Small fabrication shops weld flanges, pipe stubs and housings that are too heavy to turn by hand. They need a floor-standing welding positioner: a round, slotted table with powered turning and powered tilt, so that each seam can be welded lying flat. One welder works it, often standing and in gloves. Spatter and grinding dust fall on it all day.

Customers clamp work with bolts up to M14, or fit a chuck held by four M12 screws on a 110 mm circle. The table must stay where it is when power fails. Welding current must get back to the welder without harming the machine. Electrical equipment follows EN 60204-1.

The maker is a steel fabricator with a small machine shop. It has no budget for casting or moulding tools, and it cannot machine a whole welded frame.

| Need | Target or limit |
|---|---|
| Volume | 200 a year |
| Works cost | 4,500 euros at most |
| Table | 550 mm diameter |
| Payload | 550 kg level, 250 kg with the table upright |
| Turning | endless, both ways, 0 to 5 rpm, 350 N m |
| Slow welding | steady at 300 mm/min on the table's rim |
| Tilt | 45 degrees one way, 90 the other, 1 rpm, 1,000 N m from the work |
| Tilt duty | 30 full cycles a shift, 220 shifts a year, 10 years |
| Welding current | 500 A at half duty |
| Level table height | 750 mm at most |
| Work swing, table upright | 900 mm diameter |
| Floor space, empty table moving | 850 mm wide, 800 mm deep at most |
| Mass | 300 kg at most; may be bolted to the floor |
| Supply | 230 V single-phase socket |

---

**What the load does**

Upright, 250 kg weighs 2.45 kN. The 1,000 N m limit therefore puts its centre 408 mm from the tilt axis. I estimate that the cradle then adds 95 N m of its own, so the tilt drive must move 1,095 N m. Level, 550 kg presses down with 5.4 kN.

**A cradle between two plates**

The table could hang from one column. With about 166 kg of cradle and table, 7.0 kN would then act at least 236 mm from the support, a standing 1.65 kN m on one joint. Two side plates share the load instead.

A tilt axis level with the table's face would need less tilting moment, but the plates would rise past the face and stop 900 mm work from overhanging. I put the axis 485 mm above the floor and the face 165 mm above it, so the level table stands at 650. The table's axis passes the tilt axis at 30 mm. A centred full load then gives 5.4 kN x 0.03 m = 162 N m, which keeps the tilt teeth on one flank while the table is level.

**Bolted down, not ballasted**

With the table upright, the load's centre lies 163 mm beyond the feet, and only the machine's own weight keeps it standing. Feet long enough to reach under it would make the base 801 mm deep, over the limit, and ballast would eat into the 300 kg. The base stays a light frame of 63 x 40 channel, and each foot has an anchor hole. The machine must be anchored before work is tilted upright.

The plates are 12 mm S235, laser-cut and welded to rails and two ties. Since the finished frame can't be bored in line, the cradle hangs on 40 mm trunnions in spherical plain bearings, which take up the lean of the weldment. The left one locates the cradle between shims; the right one floats 2.5 mm each way.

**Tilt: a small gearbox and a large sector**

A worm reducer straight on the trunnion would need an output of 1,095 N m. A size 50 reducer is rated at about 68. So the last stage is a 215-tooth sector of module 2.5, driven by a 12-tooth pinion. The reducer then gives 1,095 / 17.92 / 0.97 = 63 N m. A 16-tooth pinion would ask 84 and overload it.

With the 60 to 1 worm the total is 1,075 to 1, so 1 rpm needs 1,075 rpm at the motor. At 2.1 N m and an estimated worm efficiency of 0.59 the motor gives 1,290 N m at the table. From rest the efficiency falls to about 0.32, and the drive's current limit starts about 1,170 N m. Below 0.5 the worm holds by itself. When power fails, a relay puts a resistor across the motor to stop it first. That isn't enough: at 0.59 a running worm doesn't hold, and if the relay sticks the work can fall. So a spring-applied brake sits on the end of the tilt motor, and the drive releases it only while the tilt runs. Even through a worm without friction the load would put just 1,095 / 1,075 = 1.0 N m on the motor; the brake holds 4. It makes the motor 40 mm longer, and dearer.

Pinion and sector are 42CrMo4 with induction-hardened teeth. The pinion turns 13.4 times per cycle, 890,000 times in ten years. A cam works two limit switches, and a 30 mm pin in a groove of the sector stops the cradle 2 degrees beyond each.

**Turning: slow and steady**

300 mm/min at the rim is 0.17 rpm. The second motor is the same size, with a 40 to 1 worm and a 15 to 134 spur stage, 357 to 1 in all, so at that speed it turns at only 62 rpm. With 14 to 137 teeth, 5 rpm would need 1,957 rpm of an 1,800 rpm motor, and the table would reach only 4.6. A tachogenerator on its end holds the speed under eccentric work. The reducer gives 350 / 8.93 / 0.97 = 40 N m of about 76 rated.

The spindle runs in two 70 mm taper roller bearings, back to back in one turned hub. Upright, the upper one carries about 17 kN from the work, taken at the cups' middles, and the spindle sees about 30 MPa. The hub and the drive each screw to a faced seat under the case floor, so both seats are machined in one set-up after welding.

**Room for the customer's bolts**

The faceplate is 35 mm S355 with four 15 mm slots, from radius 108 to 238. The case top lies 47 mm under it, and 40 mm is kept free for bolt ends and nuts out to radius 250 on the cradle. The side plates' heads would stand in the bolts' way at the ends of tilt. The left head is cut back; the right one closes a guard, so it is relieved on its inner face only.

**The current's own way home**

Through the bearings, 500 A would pit the rollers. A tinned copper brush presses on the faceplate outside the slots. Its spring is 18 mm shorter fitted than free, at 4.3 N/mm: 77 N. A 70 mm² braid leads to a copper bar, where the welder's own lug clamps directly on copper. Laminate insulates holder and bar from the cradle.

**Processes at 200 a year**

Plates, covers and boxes are laser-cut, and folded where needed. This asks for flat blanks and plain bends. Channels are sawn, shafts and housings are turned, gears are hobbed, and the faceplate, brush holder and laminate pieces are milled. Nothing needs a casting or moulding tool. Gearmotors, bearings, drives, switches and the pendant are bought.

**Cables and controls**

The welder sets speed, direction and tilt from a pendant on 3 m of cable, clear of the work; a pedal runs the table. The box on the right plate holds two DC drives, a 24 V supply and a relay board. The tilt motor's cable crosses inside a tie. The rotation motor's cable loops to the cradle near the pivot, where it moves least. Both end in plugs.

**Assembly and service**

Hub and rotation drive go into the cradle from below. The table gear then slides in from the rear, and the spindle drops through it. The cradle is lowered between the plates, and the trunnions go in from outside. The tilt drive is built on the bench and enters the left plate as one unit. The rotation drive has to go in before the table gear: its pinion's bearing has a radius of 21 mm, and only 20.4 mm is free beside the gear. To take the drive out with the gear in place, that bearing must first come off its shaft.

**Check against the brief**

The model doesn't have four things yet that release needs: the second relay with its resistor for turning, the guard over the tilt mesh, an isolator and stop at hand height, and plugs for the grease holes.

- Table 550 mm, M14 bolts, chuck circle of 110 mm: met.
- Payload: to be tested under proof load, anchored.
- Turning moment 350 N m: to be tested; rated current gives about 356 at welding speed.
- Endless turning, both ways: met; no cable runs to the table.
- 5 rpm: to be tested at full load. It needs 5 x 40 x 134 / 15 = 1,787 rpm of an 1,800 rpm motor. This margin and the turning moment's are both under 2%, so top speed and the motor's heating must be checked at 350 N m.
- Steady slow speed: to be tested.
- Tilt range: met, 45 and 90 degrees.
- Tilt moment and 1 rpm: to be tested. The margin is thin, 63 of 68 N m at the reducer and 1,170 against 1,095 from rest.
- Tilt life: missed while the mesh is open to spatter, and to fingers, then to be tested. I estimate 1,400 MPa on the pinion's flanks; its hardened teeth bear about 1,550, and that only because the turns are few. Before release the mesh needs a fixed sheet guard, whose shape has to be worked out: only 12 mm is free between sector and side plate, and under 5 mm between the teeth and the rear tie.
- Holding without power: missed until turning has a second relay, then to be tested on both axes. The tilt has its brake, but only one relay stops the table's motor, and at full speed its 40 to 1 worm doesn't hold either; the second, with its own resistor, keeps eccentric work from swinging round if the first sticks. Where the two go has to be worked out, as the rail in the box has only 11 mm left.
- 500 A at half duty: to be tested for heating; 354 A effective is 5 A/mm² in the braid.
- Level height: met, 650 mm.
- Work swing: met, just over 1,000 mm before the rails are in the way.
- Floor space: met, 745 x 712 mm, from the tilt motor's brake to the table's edge.
- Mass: to be weighed; 220 kg is the aim, and the solid sector, hub and gear may bring it near 240.
- Supply: met, 230 V single-phase, about 900 W.
- Spatter and dust: missed while two 16 mm grease holes in the case top stand open; with plugs in them, case, guard and box are to be tested.
- Standing, in gloves: to be tried by welders; the pendant's controls are 42 mm apart, centre to centre.
- EN 60204-1: missed. The isolator and stop on the box sit 212 mm above the floor, and hand controls need at least 600. Both must move up, to a place clear of the work that has to be worked out; the rest is to be tested.
- Cost: not costed; parts and hours at 200 a year have to be added up against the 4,500 euros. One gearmotor size for both axes, self-aligning bearings instead of frame boring, and no casting tools serve it.

design.py (build123d, millimetres) builds the pieces and their assembly, and ends with product, the parts list, where each made piece names the folder of its shop programs. Its other words: bodies: what moves as one, the first standing still; joins: how the copies of a body hold; joints: a tree, each at 0 in the pose drawn; couples: gears, screws, belts and cables; followers: pushed along until they touch; springs: their two ends; cables: drawn only; order: each copy with the way it comes from, and how far; show: about six seconds of the product at work; beside: lies by the product; carries: the load of its use; yearly: how many are made in a year; spec: the ratings, loads, sizes and flows of such a product; drives: what moves each axis; tools: tool points with their payload; unit: two parts of one bought reducer or screw. Part 1 of 4:

FILE: design.py
"""Welding positioner: a 550 mm faceplate that turns without end and tilts from -45 to +90 degrees."""

import math
from collections import namedtuple

from build123d import *


UP = (Align.CENTER, Align.CENTER, Align.MIN)
DOWN = (Align.CENTER, Align.CENTER, Align.MAX)


def polar(radius, angle, centre=(0, 0)):
    return centre[0] + radius * math.cos(math.radians(angle)), centre[1] + radius * math.sin(math.radians(angle))


def circle_of(count, diameter, start=0, centre=(0, 0)):
    return [polar(diameter / 2, start + 360 * k / count, centre) for k in range(count)]


def grid_of(across, along, centre=(0, 0)):
    return [(centre[0] + i * across / 2, centre[1] + j * along / 2) for i, j in ((-1, -1), (1, -1), (1, 1), (-1, 1))]


# ---------------------------------------------------------------- axes
PIVOT_Y, PIVOT_Z = 20, 485  # the tilt axis
SPINDLE_OFFSET = 30  # from the table's axis to the tilt axis
TABLE_FACE = 165  # above the tilt axis: the level table stands 650 high
TILT, SPIN = 40, 28
TILT_BACK, TILT_FORWARD = 45, 90  # travel from level, toward -y and toward +y
OVERTRAVEL = 2  # from a limit switch to its hard stop

# ---------------------------------------------------------------- shop sizes
CLEARANCE = {3: 3.4, 4: 4.5, 5: 5.5, 6: 6.6, 8: 9, 10: 11, 12: 13.5}  # ISO 273, medium
PILOT_PLAY, WIDE_PLAY = 0.04, 0.1  # off each spigot; off the housings' wide ones
TIGHT, SNUG, SLIP = 0.02, 0.01, 0.03  # a pressed bearing ring, or the hole that grips a dowel; a small inner ring (k5) or a dowel (m6); a hub or ring that slides on
FLOATING = 0.02  # over an outer ring that slides in its seat (G7)
LEAD_IN, SKIM = 0.5, 1  # a chamfer; what is faced off a seat after welding
SHEET, SHEET_BEND = 1.5, 1.5  # covers: thickness and inner radius
RELIEF = 1.5

# ---------------------------------------------------------------- frame
CHANNEL_W, CHANNEL_H, CHANNEL_WALL = 63, 40, 6
BASE_Y, BASE_W = -54, 540  # the rails' middle, and the width over them
RAIL_L = 632
RAIL_X = (BASE_W - CHANNEL_W) / 2
CROSS_L, CROSS_APART = BASE_W - 2 * CHANNEL_W, 382
FOOT, FOOT_T, FOOT_CORNER = 100, 6, 2
FEET = grid_of(502, 538, (0, BASE_Y))
FOOT_BOLT, FOOT_ANCHOR = (37, -13), (37, 13)  # from the foot's middle: an M8 bolt that jacks the foot up, and a hole for an M8 anchor; the machine is anchored before work is tilted upright
LEVELLING_L = 10
BASE_TOP = FOOT_T + CHANNEL_H
PLATE_X, PLATE_T, PLATE_TOP = 236, 12, 537  # PLATE_X is the inner face
PLATE_OUT = PLATE_X + PLATE_T
PLATE_CORNER = 3
SIDE_OUTLINE = [(-213, BASE_TOP), (153, BASE_TOP), (66, 138), (66, 280), (120, 334), (120, 500), (83, PLATE_TOP), (-80, PLATE_TOP), (-213, 393)]  # (y, z)
# As the table tilts, the work's bolts sweep both corners of each plate's head. They are cut off the left plate; the right one closes the guard, and is relieved on its inner face
HEAD_R, HEAD_FOOT, HEAD_KNEE, RELIEF_CORNER, RELIEF_RUN_OUT = 88, 445, 500, 11, 40  # HEAD_R: from the tilt axis to the relieved edges
RELIEF_FLOORS, RELIEF_DEPTHS = (472, 487), (4, 10)  # at the shoulder: a shallow step behind the guard's screw, and the full depth above it
TIE_L, TIE_TOPS = 2 * PLATE_X, [(-171, 200), (31, 210)]  # (y, z)
PIVOT = (PIVOT_Y, PIVOT_Z)
GLAND_D, GLAND_PITCH = 16, 1.5
TILT_CABLE, TURN_CABLE = (24, 187), (24, 245)  # glands in the side plates

# ---------------------------------------------------------------- gearmotor, one size for both axes: output along z, worm along x, motor toward -x
TURN_WORM, TILT_WORM, WORM_OFFSET = 40, 60, 50  # ratios
REDUCER_L, REDUCER_W, REDUCER_BASE, REDUCER_CROWN = 120, 85, 60, 84
REDUCER_FACE, REDUCER_PILOT, REDUCER_PCD, REDUCER_BOSS = 43.5, 70, 85, 100
REDUCER_SCREWS = circle_of(4, REDUCER_PCD, 45)
REDUCER_FEET, REDUCER_THREAD = (80, 70), 16
HOLLOW_D, HOLLOW_OD, HOLLOW_END = 25, 40, 46
WHEEL_D, WHEEL_W, WORM_D = 76, 24, 23
INPUT_FACE, INPUT_D, INPUT_T = 80, 106, 8
MOTOR_D, MOTOR_FLANGE_D, MOTOR_FLANGE_L, MOTOR_BARREL_L = 104, 108, 21, 145
MOTOR_CAP_D, MOTOR_CAP_L, MOTOR_RING_L = 100, 43, 10
MOTOR_BORE, MOTOR_SHAFT = 70, 14
MOTOR_OUTLET = polar(61, 50, (-WORM_OFFSET, 0))  # (y, z) of the socket on the cap
MOTOR_OUTLET_X = -(INPUT_FACE + MOTOR_FLANGE_L + MOTOR_BARREL_L)
MOTOR_CAP_MID = MOTOR_OUTLET_X - MOTOR_RING_L - 15
MOTOR_END = MOTOR_OUTLET_X - MOTOR_CAP_L
ARMATURE_END = MOTOR_END + 5.5
TACHO_D, TACHO_L, TACHO_BORE, TACHO_WALL, TACHO_SHAFT = 40, 20, 29, 3, 8  # on the end of the rotation motor
BRAKE_D, BRAKE_L, BRAKE_BORE, BRAKE_POCKET = 84, 40, 62, 12  # on the end of the tilt motor, on a shaft like the tachogenerator's
Connector = namedtuple("Connector", "thread stub insert grip length")
MOTOR_CONNECTOR, PEDAL_CONNECTOR, PENDANT_CONNECTOR = Connector(12, 9, 8, 16, 45), Connector(16, 7.5, 12.9, 19, 36), Connector(20, 8, 16, 23, 44)  # IEC 61076-2-111 M12, GX16 and GX20
CONNECTOR_PITCH, CONNECTOR_KEY, SOCKET_FLANGE, SOCKET_BACK, SOCKET_NUT, SOCKET_MOUTH = 1, 1.5, 2.5, 7.5, 2, 2.5
KEY_W, KEY_H, KEY_L, KEY_DEPTH = 8, 7, 50, 4  # DIN 6885 A for a shaft of 25
KEY_FLOOR, KEYWAY_TOP = HOLLOW_D / 2 - KEY_DEPTH, HOLLOW_D / 2 + 3.3
SHAFT_D = HOLLOW_D - SLIP
SHAFT_SHORT = 1  # a shaft ends short of its washer, so that the end screw clamps the stack
END_SCREW, END_THREAD = 10, 26
SHAFT_WASHER_D, WASHER_T = 36, 5

# ---------------------------------------------------------------- gears
Gear = namedtuple("Gear", "module teeth shift width")
PRESSURE_ANGLE, BACKLASH = 20, 0.15
TABLE_GEAR, TABLE_PINION = Gear(3, 134, -0.3, 25), Gear(3, 15, 0.3, 29)
SECTOR, TILT_PINION = Gear(2.5, 215, -0.35, 25), Gear(2.5, 12, 0.35, 28)


def tip_radius(gear):
    return gear.module * (gear.teeth / 2 + 1 + gear.shift)


def root_radius(gear):
    return tip_radius(gear) - 2.25 * gear.module


def centre_distance(wheel, pinion):
    return wheel.module * (wheel.teeth + pinion.teeth) / 2


def meshing_turn(wheel, pinion, toward, wheel_turn):
    """The pinion's angle at which its teeth stand in the wheel's gaps."""
    return toward + 180 - (0.5 - (toward - wheel_turn) * wheel.teeth / 360) % 1 * 360 / pinion.teeth


# ---------------------------------------------------------------- cradle: origin on the table's axis, level with the tilt axis
CASE_TOP, CASE_BOTTOM, CASE_T, FLOOR_T = 83, 14, 10, 12
SEAT_Z = CASE_BOTTOM + SKIM  # the faced seats under the floor
CASE_H = CASE_TOP - CASE_BOTTOM
CASE_FRONT = -236
TRUNNION_X, CHEEK_T = 224, 12  # the trunnions seat on the right cheek and on the sector
CASE_RIGHT, CASE_LEFT = TRUNNION_X - CHEEK_T, -TRUNNION_X + SECTOR.width + CHEEK_T
CASE_CHAMFER, REAR_FACET = 70, 30  # the rear follows the table gear in facets of 30 degrees
REAR_CORNERS = [polar(CASE_RIGHT / math.cos(math.radians(REAR_FACET / 2)), (k + 0.5) * REAR_FACET) for k in range(5)]
CHEEK_PIVOT, CHEEK_LOBE = (SPINDLE_OFFSET, 0), SPINDLE_OFFSET + 38
CASE_EAR = CASE_LEFT - CHEEK_T + SKIM  # the last facet runs on behind the left cheek's end
CHEEK_REAR = REAR_CORNERS[-1][1] - (REAR_CORNERS[-1][0] - CASE_EAR) / math.tan(math.radians(REAR_FACET))
CASE_OUTLINE = [(CASE_LEFT + CASE_CHAMFER, CASE_FRONT), (CASE_RIGHT, CASE_FRONT), *REAR_CORNERS, (CASE_EAR, CHEEK_REAR), (CASE_LEFT, CHEEK_REAR), (CASE_LEFT, CASE_FRONT + CASE_CHAMFER)]
RIGHT_CHEEK_OUTLINE = [(CASE_FRONT, CASE_TOP), (CASE_FRONT, SEAT_Z), (-90, SEAT_Z), (0, -45), (52, -45), (CHEEK_LOBE, -22), (CHEEK_LOBE, 25), (REAR_CORNERS[0][1], 40), (REAR_CORNERS[0][1], CASE_TOP)]  # (y, z)
LEFT_CHEEK_OUTLINE = [(CASE_OUTLINE[-1][1], CASE_TOP), (CASE_OUTLINE[-1][1], CASE_BOTTOM), (-60, -106), (CHEEK_REAR, -106), (CHEEK_REAR, CASE_TOP)]
GEAR_Z = 40
# The table gear slides in from the rear along a slot in the left cheek; its rim runs there, and in a pocket of the sector, which closes the slot
CHEEK_SLOT_END, CHEEK_SLOT_H, CHEEK_SLOT_Z = -95, TABLE_GEAR.width + 6, GEAR_Z + TABLE_GEAR.width / 2
POCKET_L, POCKET_DEEP, POCKET_CORNER = 140, 11, 9
POST_W, POST_H = 90, CASE_H - CASE_T - FLOOR_T  # between top and floor, behind the brush pad
TABLE_PINION_ANGLE = -53
TABLE_PINION_AT = polar(centre_distance(TABLE_GEAR, TABLE_PINION), TABLE_PINION_ANGLE)
ADAPTER_T = 15
TURN_REDUCER_Z = SEAT_Z - ADAPTER_T - REDUCER_FACE
GREASE_HOLE, GREASE_HOLES = 16, [polar(42.5, angle, TABLE_PINION_AT) for angle in (-135, -45)]  # beside the pinion, on its side away from the mesh
CLIP_REACH, CLIP_RISE = 12.5, 6.3  # a P-clip's cable, from its screw and its foot
CLIP_SCREWS = [(140, SPINDLE_OFFSET - CLIP_REACH), (30, -128)]  # under the floor

# Covers: the outer faces, anticlockwise; screws as (x, y, outward angle) on the edges of top and floor
COVER_CORNER = SHEET * math.tan(math.radians(22.5))
COVER_GAP = 4
FRONT_COVER_PATH = [polar(CASE_CHAMFER * math.sqrt(2) - 1, 135, (CASE_OUTLINE[0][0] - COVER_CORNER, CASE_FRONT - SHEET)), (CASE_OUTLINE[0][0] - COVER_CORNER, CASE_FRONT - SHEET), (TRUNNION_X, CASE_FRONT - SHEET)]
REAR_COVER_CORNERS = [polar((CASE_RIGHT + SHEET) / math.cos(math.radians(REAR_FACET / 2)), (k + 0.5) * REAR_FACET) for k in range(1, 5)]
REAR_COVER_PATH = [polar(math.dist(*REAR_CORNERS[:2]) - COVER_GAP, REAR_FACET - 90, REAR_COVER_CORNERS[0]), *REAR_COVER_CORNERS,
                   polar(math.dist(REAR_CORNERS[-1], (CASE_EAR, CHEEK_REAR)) - COVER_GAP, 270 - REAR_FACET, REAR_COVER_CORNERS[-1])]
COVER_SCREW, COVER_THREAD = 5, 12
RETURN_SCREW = (*polar(70, 135, CASE_OUTLINE[0]), 225)
FRONT_TOP_SCREWS = [*[(x, CASE_FRONT, -90) for x in (-62, 60, 182)], RETURN_SCREW]
REAR_SCREWS = [(*polar(35, 90 + way * (90 + REAR_FACET), polar(CASE_RIGHT, 90 + way * REAR_FACET)), 90 + way * REAR_FACET) for way in (-1, 1)]
TOP_EDGE_SCREWS, FLOOR_EDGE_SCREWS = FRONT_TOP_SCREWS + REAR_SCREWS, [RETURN_SCREW] + REAR_SCREWS
TOP_MID, FLOOR_MID, CASE_MID = CASE_TOP - CASE_T / 2, CASE_BOTTOM + FLOOR_T / 2, (CASE_TOP + CASE_BOTTOM) / 2
FRONT_COVER_SCREWS = [*[(*s, TOP_MID) for s in FRONT_TOP_SCREWS], (*RETURN_SCREW, FLOOR_MID), (TRUNNION_X - CHEEK_T / 2, CASE_FRONT, -90, CASE_MID)]
REAR_COVER_SCREWS = [(*s, z) for s in REAR_SCREWS for z in (TOP_MID, FLOOR_MID)]

# ---------------------------------------------------------------- faceplate
TABLE_D, TABLE_T, TABLE_BORE, TABLE_EDGE = 550, 35, 50, 1
TABLE_UNDER = TABLE_FACE - TABLE_T
SLOT_L, SLOT_W, SLOT_MID, SLOTS = 130, 15, 173, 4
TABLE_SCREW, TABLE_CBORE, TABLE_CBORE_DEEP = 12, 20, 13
TABLE_SCREWS = circle_of(6, 160, 30)
CHUCK_THREAD, CHUCK_MOUTH = 12, 15
CHUCK_HOLES = circle_of(SLOTS, 110)
TABLE_PILOT, TABLE_PILOT_DEEP = 80, 4

# ---------------------------------------------------------------- spindle, with turned outlines as (diameter, z, chamfer)
TAPER_BORE, TAPER_OD, TAPER_T, TAPER_CONE, TAPER_CUP = 70, 125, 26.25, 24, 21  # 30214
SPINDLE_FLANGE_D, SPINDLE_FLANGE_T, SPINDLE_BORE = 190, 18, 20
SHIELD_T, SHIELD_BORE, SHIELD_D, SHIELD_Z = 3, 80, 146, CASE_TOP + 1.5
SHIELD_LAND, SHIELD_GROOVE = 84, 82  # the rubber ring is stretched over the land, and grips the floor of its groove
SPINDLE_NECK, SPINDLE_HOLE = 100, 90  # under the flange; the spindle's way through the case top
UPPER_CONE, UPPER_CUP = GEAR_Z, GEAR_Z - TAPER_T  # back faces: the gear lies on the upper cone
LOWER_CUP = -30
LOWER_CONE = LOWER_CUP - TAPER_T
GEAR_BORE, GEAR_TOP, GEAR_WINDOW = 75, GEAR_Z + TABLE_GEAR.width, 105
GEAR_WINDOWS, GEAR_PULLER = circle_of(6, 256, 30), circle_of(3, 130, 60)  # three M8 for a puller
GEAR_CLAMP_HOLE, GEAR_CLAMP_HOLES = 8.5, circle_of(6, 360)  # they hold the blank down while both its faces are machined
GEAR_KEY_W, GEAR_KEY_H, GEAR_KEY_NOSE = 20, 12, 1.5  # DIN 6885 B for a shaft of 75; its lower end is chamfered to find the keyway
GEAR_KEY_FLOOR, GEAR_KEYWAY_TOP, GEAR_KEYWAY_W = GEAR_BORE / 2 - 7.5, GEAR_BORE / 2 + 4.9, GEAR_KEY_W + 0.07  # D10 in the gear
GREASE_WASHER_BORE = TAPER_BORE + 0.2
NUT_D, NUT_T, NUT_PITCH = 92, 12, 2  # KM14
RELIEF_D, THREAD_RELIEF = 67, (LOWER_CONE, LOWER_CONE + 2 * NUT_PITCH)
SPINDLE_TOP, SPINDLE_END = TABLE_UNDER + TABLE_PILOT_DEEP - 0.5, LOWER_CONE - SHEET - 2 * NUT_T - NUT_PITCH
CONE_SEAT, GEAR_SEAT = UPPER_CONE - TAPER_CONE, GEAR_Z + 0.5  # the upper cone is tight, and clamps the gear to its shoulder; gear and lower cone slide
SPINDLE_OUTSIDE = [(TAPER_BORE - SLIP, SPINDLE_END, 1.5), (TAPER_BORE - SLIP, CONE_SEAT - 1, 0), (TAPER_BORE + TIGHT, CONE_SEAT, 0), (TAPER_BORE + TIGHT, GEAR_SEAT, 0),
                   (GEAR_BORE - SLIP, GEAR_SEAT, 1), (GEAR_BORE - SLIP, GEAR_TOP, 0), (SHIELD_LAND, GEAR_TOP, LEAD_IN), (SHIELD_LAND, SHIELD_Z + SHIELD_T, 0),
                   (SPINDLE_NECK, SHIELD_Z + SHIELD_T, 1), (SPINDLE_NECK, TABLE_UNDER - SPINDLE_FLANGE_T, 0), (SPINDLE_FLANGE_D, TABLE_UNDER - SPINDLE_FLANGE_T, 1),
                   (SPINDLE_FLANGE_D, TABLE_UNDER, 1), (TABLE_PILOT - PILOT_PLAY, TABLE_UNDER, 0), (TABLE_PILOT - PILOT_PLAY, SPINDLE_TOP, 1)]
SPINDLE_INSIDE = [(SPINDLE_BORE, SPINDLE_END, 0), (SPINDLE_BORE, SPINDLE_TOP, 0)]
# One hub holds both cups, back to back; it is screwed to a faced seat under the floor
HOUSING_PILOT, HOUSING_FLANGE_D, HOUSING_FLANGE_T, HOUSING_NECK, HOUSING_SHOULDER, HOUSING_SEAT_D = 140, 180, 12, 145, 113, 184
HOUSING_FOOT, HOUSING_FLANGE_Z, HOUSING_TOP = LOWER_CONE + 0.5, SEAT_Z - HOUSING_FLANGE_T, UPPER_CUP + TAPER_CUP
HOUSING_SCREWS, CUP_BORE = circle_of(6, 162), TAPER_OD - 2 * TIGHT
HOUSING_OUTSIDE = [(HOUSING_NECK, HOUSING_FOOT, 1), (HOUSING_NECK, HOUSING_FLANGE_Z, 0), (HOUSING_FLANGE_D, HOUSING_FLANGE_Z, 1), (HOUSING_FLANGE_D, SEAT_Z, LEAD_IN), (HOUSING_PILOT - WIDE_PLAY, SEAT_Z, 0), (HOUSING_PILOT - WIDE_PLAY, HOUSING_TOP, 1)]
HOUSING_INSIDE = [(CUP_BORE, HOUSING_FOOT, 1), (CUP_BORE, LOWER_CUP, 0), (HOUSING_SHOULDER, LOWER_CUP, LEAD_IN), (HOUSING_SHOULDER, UPPER_CUP, LEAD_IN), (CUP_BORE, UPPER_CUP, 0), (CUP_BORE, HOUSING_TOP, 1)]

# ---------------------------------------------------------------- table pinion, cut on its shaft
Bearing = namedtuple("Bearing", "bore outside width inner_ring ball")
PINION_BEARING, TILT_BEARING = Bearing(20, 42, 12, 27, 6.35), Bearing(25, 52, 23, 33, 8)  # 6004-2RS, and a sealed 22205
# Each gearbox locates its shaft endwise; the bearing at the pinion is tight on the shaft and floats in its seat
PINION_SEAT, TILT_SEAT = PINION_BEARING.outside + FLOATING, TILT_BEARING.outside + FLOATING
PINION_Z = GEAR_Z + (TABLE_GEAR.width - TABLE_PINION.width) / 2
PINION_TOP, PINION_BEARING_Z = PINION_Z + TABLE_PINION.width, CASE_TOP - CASE_T
COLLAR_D = 32
SMALL_CLIP_T, SMALL_CLIP_GROOVE, SMALL_CLIP_SLOT = 1.2, 19, 1.3  # DIN 471, 20
SMALL_CLIP_Z = PINION_BEARING_Z + PINION_BEARING.width
PINION_SHOULDER = TURN_REDUCER_Z + HOLLOW_END  # it stands on the gearbox's hollow shaft
PINION_SHAFT_END, PINION_TIP_D = TURN_REDUCER_Z - HOLLOW_END + SHAFT_SHORT, 2 * tip_radius(TABLE_PINION)
PINION_SHAFT = [(SHAFT_D, PINION_SHAFT_END, 1), (SHAFT_D, PINION_SHOULDER, 0), (COLLAR_D, PINION_SHOULDER, LEAD_IN), (COLLAR_D, PINION_Z, 0)]
PINION_HEAD = [(COLLAR_D, PINION_TOP, 0), (COLLAR_D, PINION_BEARING_Z - 2, LEAD_IN), (PINION_BEARING.inner_ring - 1, PINION_BEARING_Z - 2, 0), (PINION_BEARING.inner_ring - 1, PINION_BEARING_Z, 0),
               (PINION_BEARING.bore + SNUG, PINION_BEARING_Z, 0), (PINION_BEARING.bore + SNUG, SMALL_CLIP_Z + 4, 1)]
# Gearmotor, adapter, pinion and bearing go in from below as one, before the table gear; the adapter's screws stand clear of the reducer
PINION_HOLE, ADAPTER_SEAT_D = 76, 180
ADAPTER_OUTLINE, ADAPTER_CORNER = [(-48, -45), (75, -45), (75, 45), (-56, 45), (-77, 24), (-77, 0)], 5
ADAPTER_SCREWS, ADAPTER_CBORE, ADAPTER_CBORE_DEEP = [(67.5, -20), (67.5, 35), (-67.5, 15)], 14, 8.5
ADAPTER_DOWELS, ADAPTER_DOWEL_D, ADAPTER_DOWEL_L = [(-55, 0), (55, 0)], 8, 20

# ---------------------------------------------------------------- tilt drive; angles in the (y, z) plane, from +y
TILT_PINION_ANGLE = -108
TILT_PINION_AT = polar(centre_distance(SECTOR, TILT_PINION), TILT_PINION_ANGLE, PIVOT)
TILT_REDUCER_X = PLATE_OUT + ADAPTER_T + REDUCER_FACE  # to the left; the pinion's own z runs outward from the left plate's inner face
TILT_KEY_Z = TILT_REDUCER_X - PLATE_X
# The end screw clamps teeth, sleeve, bearing and a second sleeve to the gearbox's hollow shaft
SHORT_SLEEVE_D, SHORT_SLEEVE_L, SLEEVE_BORE = 31, 6, 25.2
TILT_BEARING_END = TILT_KEY_Z - HOLLOW_END - SHORT_SLEEVE_L
TILT_BEARING_Z = TILT_BEARING_END - TILT_BEARING.width
TILT_TEETH_END, TILT_SHAFT_END = TILT_BEARING_Z - SHORT_SLEEVE_L, TILT_KEY_Z + HOLLOW_END - SHAFT_SHORT
TILT_PINION_SHAFT = [(TILT_BEARING.bore + SNUG, TILT_TEETH_END, 0), (TILT_BEARING.bore + SNUG, TILT_BEARING_END - 1, 0), (SHAFT_D, TILT_BEARING_END, 0), (SHAFT_D, TILT_SHAFT_END, 1)]
# The adapter takes the reducer's spigot and the outer end of the pinion's bearing in one bore, and so centres the reducer on the plate's seat
TILT_ADAPTER_OUTLINE = [(-26, -102), (6, -102), (77, -36), (77, -8), (40, 45), (-112, 45), (-112, 23), (-77, 0)]
TILT_ADAPTER_SCREWS, TILT_ADAPTER_RECESS = [(67.5, -22), (-10, -92), (-100, 34)], 3  # the last comes out inside the near tie's channel
TILT_ADAPTER_THREADS = [(TILT_PINION_AT[0] + x, TILT_PINION_AT[1] - y) for x, y in TILT_ADAPTER_SCREWS]
SECTOR_FIRST, SECTOR_LAST = -96, -4  # its teeth, counted from +y
SECTOR_HEAD = [(58, 78), (-130, 78), (-130, -18)]
SECTOR_SCREWS, SECTOR_DOWELS = grid_of(95, 26, (-22, -77)), [(-69.5, -42), (25.5, -42)]  # from the pivot
DOWEL_D, DOWEL_L, SECTOR_SOFT = 10, 40, -55  # the sector stays soft from its head to this y, round pilot, dowels and threads
# Hard stops: a flanged pin in the left plate runs in a blind groove of the sector and meets its round ends
STOP_R, STOP_ANGLE, STOP_D, STOP_PLAY, STOP_GROOVE, STOP_REACH = 150, -106, 30, 1, 10, 8
STOP_FLANGE_D, STOP_FLANGE_T, STOP_SCREWS = 70, 10, circle_of(4, 52, 45)
FRAME_STOP, STOP_LEAD = polar(STOP_R, STOP_ANGLE, PIVOT), OVERTRAVEL - math.degrees(STOP_PLAY / STOP_R)
STOP_OUTSIDE = [(STOP_D - PILOT_PLAY, TRUNNION_X - STOP_REACH - PLATE_OUT, 1), (STOP_D - PILOT_PLAY, 0, 0), (STOP_FLANGE_D, 0, LEAD_IN), (STOP_FLANGE_D, STOP_FLANGE_T, LEAD_IN)]
SHELF_T, SHELF_BEND, SHELF_L, SHELF_W, SHELF_DROP = 6, 8, 140, 112, 50  # it only props the gearmotor, and its screws are tightened last
SHELF_TOP = TILT_PINION_AT[1] - REDUCER_BASE
SHELF_PATH = [(SHELF_W, 0), (0, 0), (0, -SHELF_DROP)]  # (outward, up) from the plate's face and the shelf's top
SHELF_SCREW_DROP, SHELF_SCREW_YS = 30, (-40, 0, 40)
SHELF_FEET = grid_of(REDUCER_FEET[1], REDUCER_FEET[0], (TILT_REDUCER_X - PLATE_OUT, 0))
SHELF_SCREWS = [(TILT_PINION_AT[0] + y, SHELF_TOP - SHELF_SCREW_DROP) for y in SHELF_SCREW_YS]

# ---------------------------------------------------------------- trunnions and limit switches, z running outward
TRUNNION_PILOT, TRUNNION_PILOT_L, TRUNNION_FLANGE_D, TRUNNION_FLANGE_T, TRUNNION_NECK = 24, 8, 66, 10, 44
TRUNNION_SCREWS = circle_of(6, 55)
PIVOT_BORE, PIVOT_FLANGE_D, PIVOT_FLANGE_T, PIVOT_SPIGOT, PIVOT_SHOULDER, PIVOT_SEAT = 68, 100, 28, 4, 56, 1
PIVOT_SCREWS = circle_of(4, 85, 45)
# Spherical plain bearings take up the lean of welded plates and cheeks. The left one lies between two shims and locates the cradle; the right one has none, and floats by as much each way
SWIVEL_BORE, SWIVEL_OD, SWIVEL_INNER, SWIVEL_OUTER, SWIVEL_BALL = 40, 62, 28, 22, 53  # GE 40
SHIM_D, SHIM_T = 50, 2.5  # DIN 988
BORE_CLIP_T, BORE_CLIP_GROOVE, BORE_CLIP_SLOT, BORE_CLIP_Z = 2, 65, 2.15, PIVOT_SEAT + SWIVEL_OUTER  # DIN 472, 62
PIVOT_OUTSIDE = [(PIVOT_BORE - PILOT_PLAY, -PIVOT_SPIGOT, LEAD_IN), (PIVOT_BORE - PILOT_PLAY, 0, 0), (PIVOT_FLANGE_D, 0, LEAD_IN), (PIVOT_FLANGE_D, PIVOT_FLANGE_T, LEAD_IN)]
PIVOT_INSIDE = [(PIVOT_SHOULDER, -PIVOT_SPIGOT, 0), (PIVOT_SHOULDER, PIVOT_SEAT, LEAD_IN), (SWIVEL_OD - TIGHT, PIVOT_SEAT, 0), (SWIVEL_OD - TIGHT, PIVOT_FLANGE_T, LEAD_IN)]
SWIVEL_Z = PLATE_OUT + PIVOT_SEAT + SWIVEL_OUTER / 2 - TRUNNION_X
JOURNAL_Z, TRUNNION_END = SWIVEL_Z - SWIVEL_INNER / 2 - SHIM_T, SWIVEL_Z + SWIVEL_INNER / 2 + SHIM_T
TRUNNION_OUTSIDE = [(TRUNNION_PILOT - PILOT_PLAY, -TRUNNION_PILOT_L, LEAD_IN), (TRUNNION_PILOT - PILOT_PLAY, 0, 0), (TRUNNION_FLANGE_D, 0, LEAD_IN), (TRUNNION_FLANGE_D, TRUNNION_FLANGE_T, LEAD_IN), (TRUNNION_NECK, TRUNNION_FLANGE_T, 0),
                    (TRUNNION_NECK, JOURNAL_Z, 0), (SWIVEL_BORE - SLIP, JOURNAL_Z, 0), (SWIVEL_BORE - SLIP, TRUNNION_END, 1)]
TRUNNION_WASHER_D, TRUNNION_WASHER_T = 48, 6  # it keeps the cam clear of the switch plates over the trunnion's whole float
CAM_PIN_D, CAM_PIN_HOLE, CAM_PIN_L, CAM_PIN_DEEP, CAM_PIN_AT = 5, 5.1, 20, 8, (14, 0)
CAM_T, CAM_R, CAM_LOBE_R, CAM_RAMP, CAM_TRIP = 8, 30, 33, 7, 3.5  # a switch opens CAM_TRIP degrees before its roller is on the lobe
CAM_LOBE_AT = -90 + (TILT_FORWARD - TILT_BACK) / 2
CAM_LOBE_HALF = (180 - TILT_FORWARD - TILT_BACK) / 2 - CAM_TRIP
SWITCH_L, SWITCH_H, SWITCH_T = 27.8, 15.9, 10.3  # V3
SWITCH_HOLES, PLUNGER_AT = [(-11.1, 5.15), (11.1, -5.15)], (6.3, 10.85)
SWITCH_HINGE, SWITCH_LEVER, SWITCH_SLOPE, SWITCH_SWING, ROLLER_D, ROLLER_RISE = (-11.5, 8.2), 25, 6.9, 6.8, 4.8, 3.6
ROLLER_AT = polar(ROLLER_RISE, 90 + SWITCH_SLOPE, polar(SWITCH_LEVER, SWITCH_SLOPE, SWITCH_HINGE))
SWITCH_OUT = CAM_R + 0.3 + ROLLER_D / 2 + ROLLER_AT[1]  # from the axis to a switch's middle
SWITCH_PLATE_IN, SWITCH_PLATE_OUT, SWITCH_PLATE_H, SWITCH_PLATE_T, SWITCH_PLATE_BORE, SWITCH_PLATE_CORNER = 16, 62, 84, 4, 54, 5
SWITCH_SLOTS, SWITCH_SETTING = [place for place in PIVOT_SCREWS if place[0] > 0], 2  # each plate slides so far toward the cam and away from it
SWITCH_SCREWS = [(SWITCH_OUT - y, x - ROLLER_AT[0]) for x, y in SWITCH_HOLES]

# ---------------------------------------------------------------- welding return, in the cradle's frame
# The work's bolts and nuts turn under the slots, out to radius 245: inside radius 250 nothing on the cradle stands within 40 of the faceplate, and the side plates keep out of that room at every tilt
PAD_W, PAD_BOTTOM, PAD_TOP, PAD_T = 100, 27, CASE_TOP, 6
PAD_BACK = CASE_FRONT - SHEET
PAD_SCREWS, PAD_SLOT = [(-32, 58), (32, 58)], 16
HOLDER_BACK, HOLDER_D, HOLDER_W = PAD_BACK - PAD_T, 34.5, 36
GUIDE_BOTTOM, GUIDE_TOP, SPINE_W, SPINE_T, HOLDER_BOTTOM, HOLDER_FOOT = 80, 116, 26, 6, 26, 6
HOLDER_FILLET = 4.5
HOLDER_SCREWS, HOLDER_SINK = [(0, 44), (0, 68)], 1.3  # sunk in the pad, clear of the cover
GUIDE_STEP, GUIDE_SETBACK = 90, 6.5  # above this step the guide's back is cut away for the nuts
# The terminal is a copper bar on a laminate strip that overhangs the case's left corner, under the faceplate's rim; the strip's x points outward
# Two screws of its own hold the bar. The stud is tapped through its free end and clamps one lug to each of its faces, so that only metal lies in either stack
TERMINAL_AT, TERMINAL_TURN, STRIP_W, STRIP_IN = polar(95, 135, CASE_OUTLINE[0]), 225, 32, 44
BAR_X, BAR_W, BAR_T, BAR_L = 20, 25, 15, 58
STRIP_OUT = BAR_X + BAR_W / 2
STRIP_SCREWS, BAR_SCREWS = [(-12, 0), (-32, 0)], [(BAR_X, -8), (BAR_X, 8)]
STUD_AT, STUD_D, STUD_L, STUD_NUT = (BAR_X, 30), 10, 45, 8.4
STUD_WASHER, LOCK_WASHER = (10.5, 20, 2), (10.2, 18.1, 2.2)  # ISO 7089 and DIN 127 B: bore, outside, thickness
STRIP_THREADS = [polar(x, TERMINAL_TURN, TERMINAL_AT) for x, _ in STRIP_SCREWS]
LUG_T, LUG_L, LUG_TUBE = 3.2, 52, 14.7  # for 70 mm2
LEAD_Z, LEAD_D, LEAD_HOLE, LEAD_DEEP, LEAD_SLOT, LEAD_SLOT_Z = 108, 13, 11.5, 12, 15, 96  # the lead leaves the brush's left side through a slot that is open at the top, and follows the rim
BRUSH_Y, BRUSH_W, BRUSH_T, BRUSH_CORNER, BRUSH_BOTTOM, BRUSH_PLAY = -263, 26, 20, 4.5, 72, 0.4
BRUSH_L, BRUSH_PILOT, BRUSH_PILOT_L = TABLE_UNDER - BRUSH_BOTTOM, 13.5, 5
SPRING_D, SPRING_WIRE, SPRING_COILS, SPRING_FREE, SPRING_SEAT = 18, 2, 8, 60, 2
SPRING_SEAT_D, SUNK_HEAD, SINK_D = 18.5, 11.2, 12
SINK_DEEP = HOLDER_SINK - (SINK_D - SUNK_HEAD) / 2
BRUSH_OUT = HOLDER_BACK - BRUSH_Y
HOLDER_INSIDE_CORNERS = [(SPINE_W / 2, GUIDE_BOTTOM), (-SPINE_W / 2, GUIDE_BOTTOM)]
HOLDER_OUTLINE = [(SPINE_W / 2, HOLDER_BOTTOM), HOLDER_INSIDE_CORNERS[0], (HOLDER_W / 2, GUIDE_BOTTOM), (HOLDER_W / 2, GUIDE_TOP), (-HOLDER_W / 2, GUIDE_TOP),
                  (-HOLDER_W / 2, GUIDE_BOTTOM), HOLDER_INSIDE_CORNERS[1], (-SPINE_W / 2, HOLDER_BOTTOM)]
SPRING_Z = HOLDER_BOTTOM + HOLDER_FOOT - SPRING_SEAT
SPRING_L = BRUSH_BOTTOM - SPRING_Z

# ---------------------------------------------------------------- guard and control box: (y, z) on the right plate, depth outward
GUARD_DEPTH, GUARD_BOTTOM, GUARD_FRONT, GUARD_REAR, GUARD_FRONT_CUT, GUARD_REAR_CUT = 82, 343, -102, 94, 29, 16
GUARD_PATH = [(GUARD_REAR, GUARD_BOTTOM), (GUARD_REAR, PLATE_TOP - GUARD_REAR_CUT), (GUARD_REAR - GUARD_REAR_CUT, PLATE_TOP), (GUARD_FRONT + GUARD_FRONT_CUT, PLATE_TOP), (GUARD_FRONT, PLATE_TOP - GUARD_FRONT_CUT), (GUARD_FRONT, GUARD_BOTTOM)]
GUARD_FLANGE, GUARD_FLANGE_TOP, GUARD_FLANGE_CUT, GUARD_SCREW_OUT = 26, 500, 16, 10
GUARD_FRONT_ZS, GUARD_REAR_ZS = (399, 478), (360, 430)  # the rear screws stand under the plate's relief
GUARD_FLOOR_L, GUARD_FLOOR_W = 35, GUARD_DEPTH - SHEET - 0.5  # it closes the guard where this overhangs the box
GUARD_SCREWS = [*[(GUARD_FRONT - GUARD_SCREW_OUT, z) for z in GUARD_FRONT_ZS], *[(GUARD_REAR + GUARD_SCREW_OUT, z) for z in GUARD_REAR_ZS]]
# The box is a folded channel with its two ends and a rim welded in all round. The lid laps over top and bottom, and squeezes a gasket on the rim until it stands on four standoffs
BOX_AT, BOX_L, BOX_H, BOX_DEPTH, LID_FACE = (-71, 244), 280, 194, 123, 126
BOX_PATH = [(-BOX_H / 2, BOX_DEPTH), (-BOX_H / 2, 0), (BOX_H / 2, 0), (BOX_H / 2, BOX_DEPTH)]  # (height, depth)
BOX_INSIDE = (BOX_L - 2 * SHEET, BOX_H - 2 * SHEET)
LID_T, LID_BEND, LID_FLANGE, LID_PLAY = 2, 2, 12, 0.5
LID_H = BOX_H + 2 * (LID_PLAY + LID_T)
LID_PATH = [(-LID_H / 2, LID_FLANGE), (-LID_H / 2, 0), (LID_H / 2, 0), (LID_H / 2, LID_FLANGE)]
LID_SCREWS, LID_STANDOFF = grid_of(235, 174), 5
RIM_OPENING, RIM_CORNER, RIM_Z = (257, 157), 3, LID_FACE - LID_T - LID_STANDOFF
GASKET_T, GASKET_INSET, GASKET_HOLE = 5, 2, 7.5  # closed-cell EPDM, self-adhesive, squeezed to 3.5; it keeps clear of the rim's seam
LID_STUD_AT, LID_STUD_L, LID_STUD_FLANGE, LID_STUD_FOOT = (105, 20), 12, 6.5, 1  # ISO 13918 PT, welded inside the lid for its earth lead
BOX_SCREWS = grid_of(216, 90, (0, 20))  # from here on: from the box's middle
BOX_CABLE_HOLE = 25
BOX_CABLES = [(y - BOX_AT[0], z - BOX_AT[1]) for y, z in (TILT_CABLE, TURN_CABLE)]
EARTH_AT, EARTH_D, EARTH_L, EARTH_NUT, RING_T = (120, -80), 5, 25, 4.7, 0.8
TOOTHED = {4: (4.3, 8, 0.5), 5: (5.3, 10, 0.6), 6: (6.4, 11, 0.7)}  # DIN 6798 A: bore, outside, thickness
LIMIT_GLAND_AT = (60, 50)  # (along, depth) in the top wall, under the guard
PANEL_HOLE, THREAD_PLAY = 22.3, 0.2
GLAND_HOLE = GLAND_D + THREAD_PLAY
# All that the welder sets is on the pendant; the box's +y end keeps the isolator and a second stop, behind the plane of the upright table
ISOLATOR_AT, STOP_AT = (-32, 40), (-32, 88)  # (height, depth)
MAINS_AT, PENDANT_AT, PEDAL_AT = [(-77, depth) for depth in (34, 66, 98)]
PANEL_HOLES = [(PANEL_HOLE, [ISOLATOR_AT, STOP_AT]), (GLAND_HOLE, [MAINS_AT, PEDAL_AT]), (PENDANT_CONNECTOR.thread + THREAD_PLAY, [PENDANT_AT])]
BACKPLATE_AT, BACKPLATE_L, BACKPLATE_H, BACKPLATE_Z = (-21, 0), 212, 154, 10
BACKPLATE_SCREWS = grid_of(200, 140, BACKPLATE_AT)
BACKPLATE_FACE = BACKPLATE_Z + SHEET
CLINCH_HOLE, STANDOFF_HOLE = {4: 5.4}, {3: 4.2, 4: 7.1}
BOX_BACK_HOLES = [(CLEARANCE[6], BOX_SCREWS), (BOX_CABLE_HOLE, BOX_CABLES), (STANDOFF_HOLE[4], BACKPLATE_SCREWS), (EARTH_D, [EARTH_AT])]
DIN_AT, DIN_L = (-67, 32), 100  # 22 stay free for the wires above the modules, and 23 below
DIN_SCREWS = [(DIN_AT[0] + x, DIN_AT[1]) for x in (-35, 35)]
BREAKER_X, CONTACTOR_X, SUPPLY_X = -98, -70.5, -43
DRIVE_ATS, DRIVE_L, DRIVE_H, DRIVE_DEPTH, DRIVE_EARS = [(-70, -60), (26, -60)], 72, 56, 62, 82
DRIVE_SCREWS = [(x + side * DRIVE_EARS / 2, y) for x, y in DRIVE_ATS for side in (-1, 1)]
BOARD_AT, BOARD_L, BOARD_H, BOARD_T, BOARD_HOLE, BOARD_STANDOFF = (32, 27), 94, 72, 1.6, 3.2, 8
BOARD_HOLES = grid_of(BOARD_L - 8, BOARD_H - 8)
BOARD_SCREWS = [(BOARD_AT[0] + x, BOARD_AT[1] + y) for x, y in BOARD_HOLES]
# Terminal blocks on the board: (x of the middle, row, poles)
TERMINAL_PITCH, TERMINAL_ROW = 5.08, 30
TERMINALS = {"supply": (-32, 1, 2), "contactor": (-20, 1, 2), "limits": (-3, 1, 4), "tilt selector": (16.5, 1, 3), "reset": (31, 1, 2),
             "turn drive": (-29.5, -1, 3), "tilt drive": (-12.5, -1, 3), "pedal": (2, -1, 2), "stop": (14, -1, 2), "turn selector": (28.5, -1, 3)}
PEDAL_ON_FLOOR, PLUG_ON_FLOOR, PENDANT_ON_FLOOR = (0, 480), (165, 330), (-170, 700)


# ================================================================ outlines that several pieces share
def chamfered(points):
    """A turned outline as (radius, z), with its chamfers cut."""
    corners, out = [Vector(d / 2, z) for d, z, _ in points], []
    for k, (here, (_, _, size)) in enumerate(zip(corners, points)):
        out += [here + (corners[(k + way) % len(corners)] - here).normalized() * size for way in (-1, 1)] if size else [here]
    return [(p.X, p.Y) for p in out]


def half_section(outside, inside=None):
    inside = inside or [(0, outside[0][1], 0), (0, outside[-1][1], 0)]
    with BuildSketch(Plane.XZ) as section:
        Polygon(*chamfered(outside + inside[::-1]), align=None)
    return section.sketch


def sleeve_outline(outside, bore, length):
    return [(outside, 0, LEAD_IN), (outside, length, LEAD_IN)], [(bore, 0, LEAD_IN), (bore, length, 0)]


def inner_path(path, thickness):
    """The inner face of a folded strip whose outer face runs anticlockwise along path."""
    ways = [(Vector(b) - Vector(a)).normalized() for a, b in zip(path, path[1:])]
    lefts = [Vector(-way.Y, way.X) for way in ways]
    return [Vector(p) + (a + b) * (thickness / (1 + a.dot(b))) for p, a, b in zip(path, lefts[:1] + lefts, lefts + lefts[-1:])]


def folded(path, thickness=SHEET, radius=SHEET_BEND, plane=Plane.XY):
    inner = inner_path(path, thickness)
    with BuildSketch(plane) as section:
        with BuildLine():
            FilletPolyline(*path, radius=radius + thickness)
            FilletPolyline(*inner, radius=radius)
            Line(path[0], inner[0])
            Line(path[-1], inner[-1])
        make_face()
    return section.sketch


def flank(gear):
    """One involute flank as (radius, angle from the tooth's middle), from its foot to the tip."""
    pressure, pitch = math.radians(PRESSURE_ANGLE), gear.module * gear.teeth / 2
    base = pitch * math.cos(pressure)
    half = (gear.module * (math.pi / 2 + 2 * gear.shift * math.tan(pressure)) - BACKLASH) / (2 * pitch) + math.tan(pressure) - pressure
    low, high = (math.sqrt(max(r / base, 1) ** 2 - 1) for r in (root_radius(gear), tip_radius(gear)))
    rolls = [low + (high - low) * k / 4 for k in range(5)]
    return [(base * math.hypot(1, roll), math.degrees(half - roll + math.atan(roll))) for roll in rolls]


def arc(radius, start, end):
    return Edge.make_three_point_arc(*[polar(radius, angle) for angle in (start, (start + end) / 2, end)])


def toothed_edges(gear, first, last):
    """The rim from the gap before tooth first to the gap after tooth last; tooth 0 stands on +x."""
    # The hob leaves a fillet in each root; the corners are drawn sharp
    pitch, root, side, edges = 360 / gear.teeth, root_radius(gear), flank(gear), []
    for k in range(first, last + 1):
        rising, falling = ([polar(r, k * pitch + way * a) for r, a in side] for way in (-1, 1))
        feet = [polar(root, k * pitch + way * side[0][1]) for way in (-1, 1)]
        start = (k - 0.5) * pitch if k == first else (k - 1) * pitch + side[0][1]
        edges += [arc(root, start, k * pitch - side[0][1]), Edge.make_spline([Vector(p) for p in rising]), Edge.make_spline([Vector(p) for p in falling]),
                  arc(tip_radius(gear), k * pitch - side[-1][1], k * pitch + side[-1][1])]
        if side[0][0] > root + 0.01:
            edges += [Edge.make_line(feet[0], rising[0]), Edge.make_line(feet[1], falling[0])]
    return edges + [arc(root, last * pitch + side[0][1], (last + 0.5) * pitch)]


def toothed_wheel(gear, z=0):
    return Pos(0, 0, z) * Face(Wire(toothed_edges(gear, 0, gear.teeth - 1)))


def sector_back():
    """The sector's straight sides and its head, from the last gap round to the first."""
    first, last = (polar(root_radius(SECTOR), k * 360 / SECTOR.teeth) for k in (SECTOR_FIRST - 0.5, SECTOR_LAST + 0.5))
    corners = [last, *SECTOR_HEAD, first]
    return [Edge.make_line(a, b) for a, b in zip(corners, corners[1:])]


def stop_groove():
    with BuildSketch() as groove:
        SlotArc(arc(STOP_R, STOP_ANGLE - TILT_BACK - STOP_LEAD, STOP_ANGLE + TILT_FORWARD + STOP_LEAD), STOP_D + 2 * STOP_PLAY)
    return groove.sketch


def gear_pocket():
    with BuildSketch() as pocket:
        with Locations((-SPINDLE_OFFSET, CHEEK_SLOT_Z)):
            RectangleRounded(POCKET_L, CHEEK_SLOT_H, POCKET_CORNER)
    return pocket.sketch


def left_cheek_outline():
    with BuildSketch() as outline:
        Polygon(*LEFT_CHEEK_OUTLINE, align=None)
        with Locations((CHEEK_REAR, CHEEK_SLOT_Z)):
            RectangleRounded(2 * (CHEEK_REAR - CHEEK_SLOT_END), CHEEK_SLOT_H, PLATE_CORNER, mode=Mode.SUBTRACT)
    return outline.sketch


def plate_outline(corners, radius=0):
    with BuildSketch() as outline:
        Polygon(*corners, align=None)
        if radius:
            fillet(outline.vertices(), radius)
    return outline.sketch


def shoulder_relief(floor):
    """What the work's bolts sweep of a side plate at the back stop, down to z = floor."""
    tilt, top = TILT_BACK + OVERTRAVEL, PLATE_TOP + RELIEF_RUN_OUT
    (y, z), slope = polar(HEAD_R, 90 + tilt, PIVOT), math.tan(math.radians(tilt))
    foot = y + (floor - z) / slope
    return [(foot, floor), (y + (top - z) / slope, top), (foot - 1.5 * RELIEF_RUN_OUT, top), (foot - 1.5 * RELIEF_RUN_OUT, floor)]


def head_relief():
    """What they sweep with the table upright."""
    y, top = PIVOT_Y + HEAD_R, PLATE_TOP + RELIEF_RUN_OUT
    return [(y, HEAD_FOOT), (y + RELIEF_RUN_OUT, HEAD_FOOT - RELIEF_RUN_OUT), (y + RELIEF_RUN_OUT, top), (y + HEAD_KNEE - top, top), (y, HEAD_KNEE)]


LEFT_CUTS = [shoulder_relief(RELIEF_FLOORS[0]), head_relief()]
RIGHT_RELIEFS = [*zip(map(shoulder_relief, RELIEF_FLOORS), RELIEF_DEPTHS), (head_relief(), RELIEF_DEPTHS[-1])]

def side_outline(cuts=()):
    with BuildSketch() as outline:
        Polygon(*SIDE_OUTLINE, align=None)
        for cut in cuts:
            Polygon(*cut, align=None, mode=Mode.SUBTRACT)
        fillet(outline.vertices().filter_by(lambda v: v.Y > BASE_TOP + 1), PLATE_CORNER)
    return outline.sketch


def on_edge(x, y, angle, z, out=0):
    """A screw's seat on an upright face that looks toward angle."""
    return Plane((*polar(out, angle, (x, y)), z), z_dir=(*polar(1, angle), 0)).location


def at_height(places, z):
    return [(x, y, z) for x, y in places]


def about(centre, places):
    return [(centre[0] + x, centre[1] + y) for x, y in places]


# ================================================================ frame
def channel(length):
    with BuildPart() as bar:
        with BuildSketch(Plane.YZ):
            Rectangle(CHANNEL_W, CHANNEL_H, align=(Align.CENTER, Align.MIN))
            with Locations((0, CHANNEL_WALL)):
                Rectangle(CHANNEL_W - 2 * CHANNEL_WALL, CHANNEL_H, align=(Align.CENTER, Align.MIN), mode=Mode.SUBTRACT)
        extrude(amount=length / 2, both=True)  # even flanges where the rolled section's taper
    return bar.part


def make_rail():
    return channel(RAIL_L)


def make_crossmember():
    return channel(CROSS_L)


def make_tie():
    return channel(TIE_L)


def make_foot():
    with BuildPart() as foot:
        with BuildSketch():
            RectangleRounded(FOOT, FOOT, FOOT_CORNER)
        extrude(amount=FOOT_T)
        with Locations(FOOT_BOLT):
            Hole(8 / 2)
        with Locations(FOOT_ANCHOR):
            Hole(CLEARANCE[8] / 2)
    return foot.part


def make_left_side_plate():
    """Its z = 0 is the outer face."""
    with BuildPart() as plate:
        extrude(side_outline(LEFT_CUTS), amount=PLATE_T, dir=(0, 0, 1))
        for place, bore in ((PIVOT, PIVOT_BORE), (TILT_PINION_AT, TILT_SEAT), (FRAME_STOP, STOP_D)):
            with Locations((*place, 0)), Locations(Rot(180, 0, 0)):
                CounterSinkHole(bore / 2, bore / 2 + LEAD_IN, counter_sink_angle=90)
        with Locations(*about(PIVOT, PIVOT_SCREWS), *about(FRAME_STOP, STOP_SCREWS), *TILT_ADAPTER_THREADS, *SHELF_SCREWS):
            Hole(8 / 2)
        with Locations(TILT_CABLE):
            Hole(GLAND_D / 2)
    return plate.part


def make_right_side_plate():
    """Its z = 0 is the inner face."""
    with BuildPart() as plate:
        extrude(side_outline(), amount=PLATE_T, dir=(0, 0, 1))
        for corners, depth in RIGHT_RELIEFS:
            extrude(plate_outline(corners, RELIEF_CORNER), amount=depth, dir=(0, 0, 1), mode=Mode.SUBTRACT)
        with Locations((*PIVOT, PLATE_T)):
            CounterSinkHole(PIVOT_BORE / 2, PIVOT_BORE / 2 + LEAD_IN, counter_sink_angle=90)
        with Locations(*about(PIVOT, PIVOT_SCREWS)):
            Hole(8 / 2)
        with Locations(*GUARD_SCREWS, *about(BOX_AT, BOX_SCREWS)):
            Hole(6 / 2)
        with Locations(TILT_CABLE, TURN_CABLE):
            Hole(GLAND_D / 2)
    return plate.part


def make_reducer_shelf():
    with BuildPart() as shelf:
        extrude(folded(SHELF_PATH, SHELF_T, SHELF_BEND), amount=SHELF_L / 2, both=True)
        with Locations(*[on_edge(x, 0, 90, z) for x, z in SHELF_FEET], *[on_edge(0, -SHELF_SCREW_DROP, 180, z) for z in SHELF_SCREW_YS]):
            Hole(CLEARANCE[8] / 2, SHELF_T + 1)
    return shelf.part


# ================================================================ tilt joint
def make_trunnion_housing():
    with BuildPart() as housing:
        revolve(half_section(PIVOT_OUTSIDE, PIVOT_INSIDE), Axis.Z)
        with Locations((0, 0, BORE_CLIP_Z)):
            Cylinder(BORE_CLIP_GROOVE / 2, BORE_CLIP_SLOT, align=UP, mode=Mode.SUBTRACT)
        with Locations(*PIVOT_SCREWS):
            Hole(CLEARANCE[8] / 2)
    return housing.part


def make_trunnion():
    with BuildPart() as trunnion:
        revolve(half_section(TRUNNION_OUTSIDE), Axis.Z)
        with Locations(*TRUNNION_SCREWS):
            Hole(CLEARANCE[6] / 2)
        with Locations((0, 0, TRUNNION_END)):
            Hole(END_SCREW / 2, END_THREAD)
        with Locations((*CAM_PIN_AT, TRUNNION_END)):
            Hole(CAM_PIN_D / 2, CAM_PIN_DEEP)
    return trunnion.part


def make_trunnion_washer():
    with BuildPart() as washer:
        Cylinder(TRUNNION_WASHER_D / 2, TRUNNION_WASHER_T, align=UP)
        Hole(CLEARANCE[END_SCREW] / 2)
        with Locations(CAM_PIN_AT):
            Hole(CLEARANCE[CAM_PIN_D] / 2)
    return washer.part


def make_shaft_washer():
    with BuildPart() as washer:
        Cylinder(SHAFT_WASHER_D / 2, WASHER_T, align=UP)
        Hole(CLEARANCE[END_SCREW] / 2)
    return washer.part


def make_limit_cam():
    with BuildPart() as cam:
        with BuildSketch():
            with BuildLine():
                lobe = CenterArc((0, 0), CAM_LOBE_R, CAM_LOBE_AT - CAM_LOBE_HALF, 2 * CAM_LOBE_HALF)
                rest = CenterArc((0, 0), CAM_R, CAM_LOBE_AT + CAM_LOBE_HALF + CAM_RAMP, 360 - 2 * (CAM_LOBE_HALF + CAM_RAMP))
                Line(lobe @ 1, rest @ 0)
                Line(rest @ 1, lobe @ 0)
            make_face()
        extrude(amount=CAM_T)
        Hole(CLEARANCE[END_SCREW] / 2)
        with Locations(CAM_PIN_AT):
            Hole(CAM_PIN_HOLE / 2)
    return cam.part


def make_switch_plate():
    with BuildPart() as plate:
        with BuildSketch():
            with Locations((SWITCH_PLATE_IN, 0)):
                RectangleRounded(SWITCH_PLATE_OUT - SWITCH_PLATE_IN, SWITCH_PLATE_H, SWITCH_PLATE_CORNER, align=(Align.MIN, Align.CENTER))
            Circle(SWITCH_PLATE_BORE / 2, mode=Mode.SUBTRACT)
            with Locations(*SWITCH_SLOTS):
                SlotCenterToCenter(2 * SWITCH_SETTING, CLEARANCE[8], mode=Mode.SUBTRACT)
        extrude(amount=SWITCH_PLATE_T)
        with Locations(*SWITCH_SCREWS):
            Hole(3 / 2)
    return plate.part


def make_sector():
    """Its z = 0 is the outer face, which carries the trunnion and has the stop groove."""
    with BuildPart() as sector:
        extrude(Face(Wire(toothed_edges(SECTOR, SECTOR_FIRST, SECTOR_LAST) + sector_back())), amount=SECTOR.width, dir=(0, 0, 1))
        extrude(stop_groove(), amount=STOP_GROOVE, dir=(0, 0, 1), mode=Mode.SUBTRACT)
        extrude(Pos(0, 0, SECTOR.width) * gear_pocket(), amount=POCKET_DEEP, dir=(0, 0, -1), mode=Mode.SUBTRACT)
        with Locations(Rot(180, 0, 0)):
            CounterSinkHole(TRUNNION_PILOT / 2, TRUNNION_PILOT / 2 + LEAD_IN, counter_sink_angle=90)
        with Locations(*TRUNNION_SCREWS):
            Hole(6 / 2)
        with Locations(*SECTOR_SCREWS):
            Hole(CLEARANCE[10] / 2)
        with Locations(*SECTOR_DOWELS):
            Hole(DOWEL_D / 2)
    return sector.part


def make_stop_pin():
    with BuildPart() as pin:
        revolve(half_section(STOP_OUTSIDE), Axis.Z)
        with Locations(*STOP_SCREWS):
            Hole(CLEARANCE[8] / 2)
    return pin.part


def make_tilt_adapter():
    """Its z = 0 lies on the side plate."""
    with BuildPart() as adapter:
        extrude(plate_outline(TILT_ADAPTER_OUTLINE, ADAPTER_CORNER), amount=ADAPTER_T, dir=(0, 0, 1))
        with Locations(Rot(180, 0, 0)):
            CounterSinkHole(TILT_SEAT / 2, TILT_SEAT / 2 + LEAD_IN, counter_sink_angle=90)
        with Locations((0, 0, ADAPTER_T)):
            Hole(REDUCER_PILOT / 2, TILT_ADAPTER_RECESS)
        chamfer(adapter.faces().sort_by(Axis.Z)[-1].inner_wires()[0].edges(), LEAD_IN)
        with Locations(*REDUCER_SCREWS), Locations(Rot(180, 0, 0)):
            CounterBoreHole(CLEARANCE[8] / 2, ADAPTER_CBORE / 2, ADAPTER_CBORE_DEEP)
        with Locations(*TILT_ADAPTER_SCREWS):
            Hole(CLEARANCE[8] / 2)
    return adapter.part


def key_seat(middle, floor=KEY_FLOOR):
    return Plane((floor, 0, middle), x_dir=(0, 0, 1), z_dir=(1, 0, 0))


def keyway(middle, length=KEY_L, width=KEY_W, floor=KEY_FLOOR):
    with BuildSketch(key_seat(middle, floor)) as slot:
        SlotOverall(length, width)
    return slot.sketch


def make_tilt_pinion():
    with BuildPart() as pinion:
        revolve(half_section(TILT_PINION_SHAFT), Axis.Z)
        extrude(toothed_wheel(TILT_PINION, TILT_TEETH_END), amount=TILT_PINION.width, dir=(0, 0, -1))
        extrude(keyway(TILT_KEY_Z), amount=KEY_H, mode=Mode.SUBTRACT)
        with Locations((0, 0, TILT_SHAFT_END)):
            Hole(END_SCREW / 2, END_THREAD)
    return pinion.part


def make_short_sleeve():
    with BuildPart() as sleeve:
        revolve(half_section(*sleeve_outline(SHORT_SLEEVE_D, SLEEVE_BORE, SHORT_SLEEVE_L)), Axis.Z)
    return sleeve.part


# ================================================================ cradle
def make_case_top():
    with BuildPart() as plate:
        extrude(plate_outline(CASE_OUTLINE), amount=CASE_T, dir=(0, 0, 1))
        Hole(SPINDLE_HOLE / 2)
        with Locations(TABLE_PINION_AT), Locations(Rot(180, 0, 0)):
            CounterSinkHole(PINION_SEAT / 2, PINION_SEAT / 2 + LEAD_IN, counter_sink_angle=90)
        with Locations(*STRIP_THREADS):
            Hole(5 / 2)
        with Locations(*GREASE_HOLES):
            Hole(GREASE_HOLE / 2)
        with Locations(*[on_edge(*screw, CASE_T / 2) for screw in TOP_EDGE_SCREWS]):
            Hole(COVER_SCREW / 2, COVER_THREAD)
    return plate.part
